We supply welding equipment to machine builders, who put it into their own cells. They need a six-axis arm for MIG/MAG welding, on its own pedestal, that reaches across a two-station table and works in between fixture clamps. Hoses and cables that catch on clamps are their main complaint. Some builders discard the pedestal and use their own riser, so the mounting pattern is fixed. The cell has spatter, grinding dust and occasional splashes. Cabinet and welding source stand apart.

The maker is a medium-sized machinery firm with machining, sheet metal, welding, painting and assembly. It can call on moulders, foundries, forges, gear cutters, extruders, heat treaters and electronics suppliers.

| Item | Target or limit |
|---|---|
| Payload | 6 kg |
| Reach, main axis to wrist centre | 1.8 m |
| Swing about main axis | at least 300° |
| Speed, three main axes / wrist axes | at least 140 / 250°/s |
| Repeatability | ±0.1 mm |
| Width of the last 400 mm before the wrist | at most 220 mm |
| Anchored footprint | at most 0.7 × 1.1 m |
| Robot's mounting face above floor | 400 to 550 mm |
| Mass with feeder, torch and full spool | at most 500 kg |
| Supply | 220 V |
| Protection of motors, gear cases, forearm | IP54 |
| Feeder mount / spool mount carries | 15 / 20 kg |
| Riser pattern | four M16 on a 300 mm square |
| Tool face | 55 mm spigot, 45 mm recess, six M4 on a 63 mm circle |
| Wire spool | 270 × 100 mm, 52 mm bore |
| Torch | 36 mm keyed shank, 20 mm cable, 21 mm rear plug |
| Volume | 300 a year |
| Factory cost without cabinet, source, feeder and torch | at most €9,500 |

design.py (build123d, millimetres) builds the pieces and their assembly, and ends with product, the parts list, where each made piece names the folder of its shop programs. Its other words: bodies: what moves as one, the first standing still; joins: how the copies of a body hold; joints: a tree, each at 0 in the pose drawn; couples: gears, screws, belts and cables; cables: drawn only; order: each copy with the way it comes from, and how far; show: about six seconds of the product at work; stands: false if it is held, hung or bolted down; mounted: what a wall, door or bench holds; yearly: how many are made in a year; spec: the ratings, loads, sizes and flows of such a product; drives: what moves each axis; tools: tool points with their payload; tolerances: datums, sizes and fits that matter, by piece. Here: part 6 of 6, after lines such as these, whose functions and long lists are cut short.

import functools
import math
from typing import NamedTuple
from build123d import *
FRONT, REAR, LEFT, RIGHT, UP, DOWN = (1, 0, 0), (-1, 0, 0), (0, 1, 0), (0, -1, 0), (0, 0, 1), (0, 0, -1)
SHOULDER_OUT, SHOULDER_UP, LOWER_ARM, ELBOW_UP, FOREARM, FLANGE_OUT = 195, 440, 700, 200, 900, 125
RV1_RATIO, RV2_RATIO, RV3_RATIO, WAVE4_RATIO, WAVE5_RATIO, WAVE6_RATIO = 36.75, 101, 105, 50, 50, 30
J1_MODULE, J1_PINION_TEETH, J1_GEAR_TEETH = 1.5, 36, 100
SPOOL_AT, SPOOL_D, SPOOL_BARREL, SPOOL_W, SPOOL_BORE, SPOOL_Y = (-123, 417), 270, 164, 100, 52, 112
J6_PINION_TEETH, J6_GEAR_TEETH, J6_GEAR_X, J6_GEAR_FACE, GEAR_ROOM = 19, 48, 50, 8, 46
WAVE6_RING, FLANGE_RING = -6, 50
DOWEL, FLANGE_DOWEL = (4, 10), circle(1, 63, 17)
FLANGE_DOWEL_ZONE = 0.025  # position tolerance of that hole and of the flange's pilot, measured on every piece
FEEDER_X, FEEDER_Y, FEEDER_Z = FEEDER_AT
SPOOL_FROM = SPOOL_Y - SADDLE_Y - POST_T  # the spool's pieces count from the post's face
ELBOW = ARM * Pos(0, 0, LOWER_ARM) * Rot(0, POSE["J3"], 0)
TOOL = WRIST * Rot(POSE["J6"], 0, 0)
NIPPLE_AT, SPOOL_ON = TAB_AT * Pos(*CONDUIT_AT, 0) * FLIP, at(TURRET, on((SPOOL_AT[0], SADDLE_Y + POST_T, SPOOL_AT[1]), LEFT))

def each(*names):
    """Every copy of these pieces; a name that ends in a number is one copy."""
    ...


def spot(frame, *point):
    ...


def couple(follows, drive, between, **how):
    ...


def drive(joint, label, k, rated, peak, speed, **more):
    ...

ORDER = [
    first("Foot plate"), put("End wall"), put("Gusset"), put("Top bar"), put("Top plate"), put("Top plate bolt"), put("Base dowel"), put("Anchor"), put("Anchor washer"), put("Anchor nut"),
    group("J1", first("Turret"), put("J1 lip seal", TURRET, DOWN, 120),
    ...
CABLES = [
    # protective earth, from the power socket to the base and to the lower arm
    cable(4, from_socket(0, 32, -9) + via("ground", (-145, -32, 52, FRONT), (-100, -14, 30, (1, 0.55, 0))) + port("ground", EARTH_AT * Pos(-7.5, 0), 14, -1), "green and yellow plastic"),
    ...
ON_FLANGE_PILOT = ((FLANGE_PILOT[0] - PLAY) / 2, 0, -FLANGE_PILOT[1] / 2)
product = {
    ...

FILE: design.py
    "couples": [
        couple("J1 centre gear", "J1", ("J1 reducer input", "J1 reducer carrier"), ratio=-RV1_RATIO, unit=True),
        couple("J1 rotor", "J1 centre gear", ("J1 pinion", "Centre gear"), ratio=-J1_GEAR_TEETH / J1_PINION_TEETH),
        couple("J2 rotor", "J2", ("J2 reducer input", "J2 reducer output"), ratio=RV2_RATIO, unit=True),
        couple("J3 rotor", "J3", ("J3 reducer input", "J3 reducer output"), ratio=-RV3_RATIO, unit=True),
        couple("J4 input", "J4", ("J4 reducer input", "J4 reducer output"), ratio=-WAVE4_RATIO, unit=True),
        couple("J4 rotor", "J4 input", ("Motor pulley-1", "J4 pulley"), belt="J4 belt-1"),
        couple("J5 input", "J5", ("J5 reducer input", "J5 reducer output"), ratio=-WAVE5_RATIO, unit=True),
        couple("J5 rotor", "J5 input", ("Motor pulley-2", "Wrist pulley-1"), belt="J5 belt-1"),
        couple("J6 input", "J6", ("J6 reducer input", "J6 reducer output"), ratio=-WAVE6_RATIO, unit=True),
        couple("J6 pinion", "J6 input", ("J6 pinion", "J6 gear"), ratio=-J6_GEAR_TEETH / J6_PINION_TEETH),
        couple("J6 shaft", "J6 pinion", ("Mitre gear-1", "Mitre gear-2"), ratio=-1),
        # the J6 shaft lies on the J5 axis, so this rotor also turns one degree for each degree of J5
        couple("J6 rotor", "J6 shaft", ("Motor pulley-3", "J6 pulley"), belt="J6 belt-1"),
    ],
    # Rated and peak lie within what the reducer bears and what the motor gives through it.
    # At these speeds the motors run 2980, 2700, 3240, 4900, 3430 and 5390 rpm. The zeros are set with the gauge blade in each joint's slots, J5's with the gauge pin.
    "drives": [
        drive("J1", "Motor 2 kW", 1, 490, 1225, 175), drive("J2", "Motor 2 kW", 2, 784, 1960, 160), drive("J3", "Motor 1.2 kW", 1, 336, 1000, 185),
        drive("J4", "Motor 400 W", 1, 51, 127, 294), drive("J5", "Motor 200 W", 1, 21, 44, 294), drive("J6", "Motor 200 W", 2, 15, 27, 427, **{"with": "J5"}),
    ],
    "tools": [{"on": "Tool flange-1", "at": spot(TOOL, FLANGE_OUT, 0, 0), "payload_kg": 6}],
    "tolerances": {"Tool flange": {"general": "ISO 2768-mK", "datums": [[0, FLANGE_RING / 2, 0], ON_FLANGE_PILOT],
                                   "features": [{"at": point, "position": FLANGE_DOWEL_ZONE} for point in (ON_FLANGE_PILOT, (*FLANGE_DOWEL[0], DOWEL[1] / 4))]}},
    "cables": CABLES,
    "order": ORDER,
    "show": [
        {"move": {"J1": 45, "J2": -10, "J3": -15, "J4": 0, "J5": 20, "J6": 0}, "seconds": 0.8},
        {"move": {"J1": 10, "J2": -1, "J3": 25, "J4": -16, "J5": -33, "J6": -123}, "seconds": 1.0},
        {"move": {"J1": 12, "J2": 26, "J3": -5, "J4": -14, "J5": -13, "J6": -51}, "seconds": 0.9, "steady": True},
        {"move": {"J1": 0, "J2": 39, "J3": -22, "J4": 0, "J5": -3, "J6": 0}, "seconds": 0.9, "steady": True},
        {"move": {"J1": -13, "J2": 26, "J3": -5, "J4": 14, "J5": -13, "J6": 51}, "seconds": 0.9, "steady": True},
        {"move": {"J1": -11, "J2": -1, "J3": 25, "J4": 16, "J5": -33, "J6": 122}, "seconds": 0.9, "steady": True},
        {"move": {"J1": 0, "J2": 0, "J3": 0, "J4": 0, "J5": 0, "J6": 0}, "seconds": 0.9},
    ],
    "stands": False,
    # the anchors go on 125 into the concrete, which their nuts draw up against; only what stands above the floor is drawn
    "mounted": each("Foot plate", "Anchor"),
    "spec": {
        "grams": 200_000 + 235_000,
        # of the drives; wire, feeder rolls and contact tip carry the welding source's 80 V at most, and are insulated from the arm
        "volts": 220,
        # of the motors, gear cases and forearm; the cable way from the turret's saddle down into the base is open, and drains through the pedestal's top
        "ip": 54,
        "mates": [["Base-1", "holes 300"], ["Tool flange-1", "PCD 63"]],
        # 15 kg on the feeder's mount, 20 kg on the spool's
        "loads": [{"on": "Feeder bracket-1", "newtons": 150, "way": DOWN, "at": spot(ELBOW, FEEDER_X, FEEDER_Y, FEEDER_Z)},
                  {"on": "Spool spindle-1", "newtons": 200, "way": DOWN, "at": spot(SPOOL_ON, 0, 0, SPOOL_FROM + SPOOL_W / 2)}],
    },
}
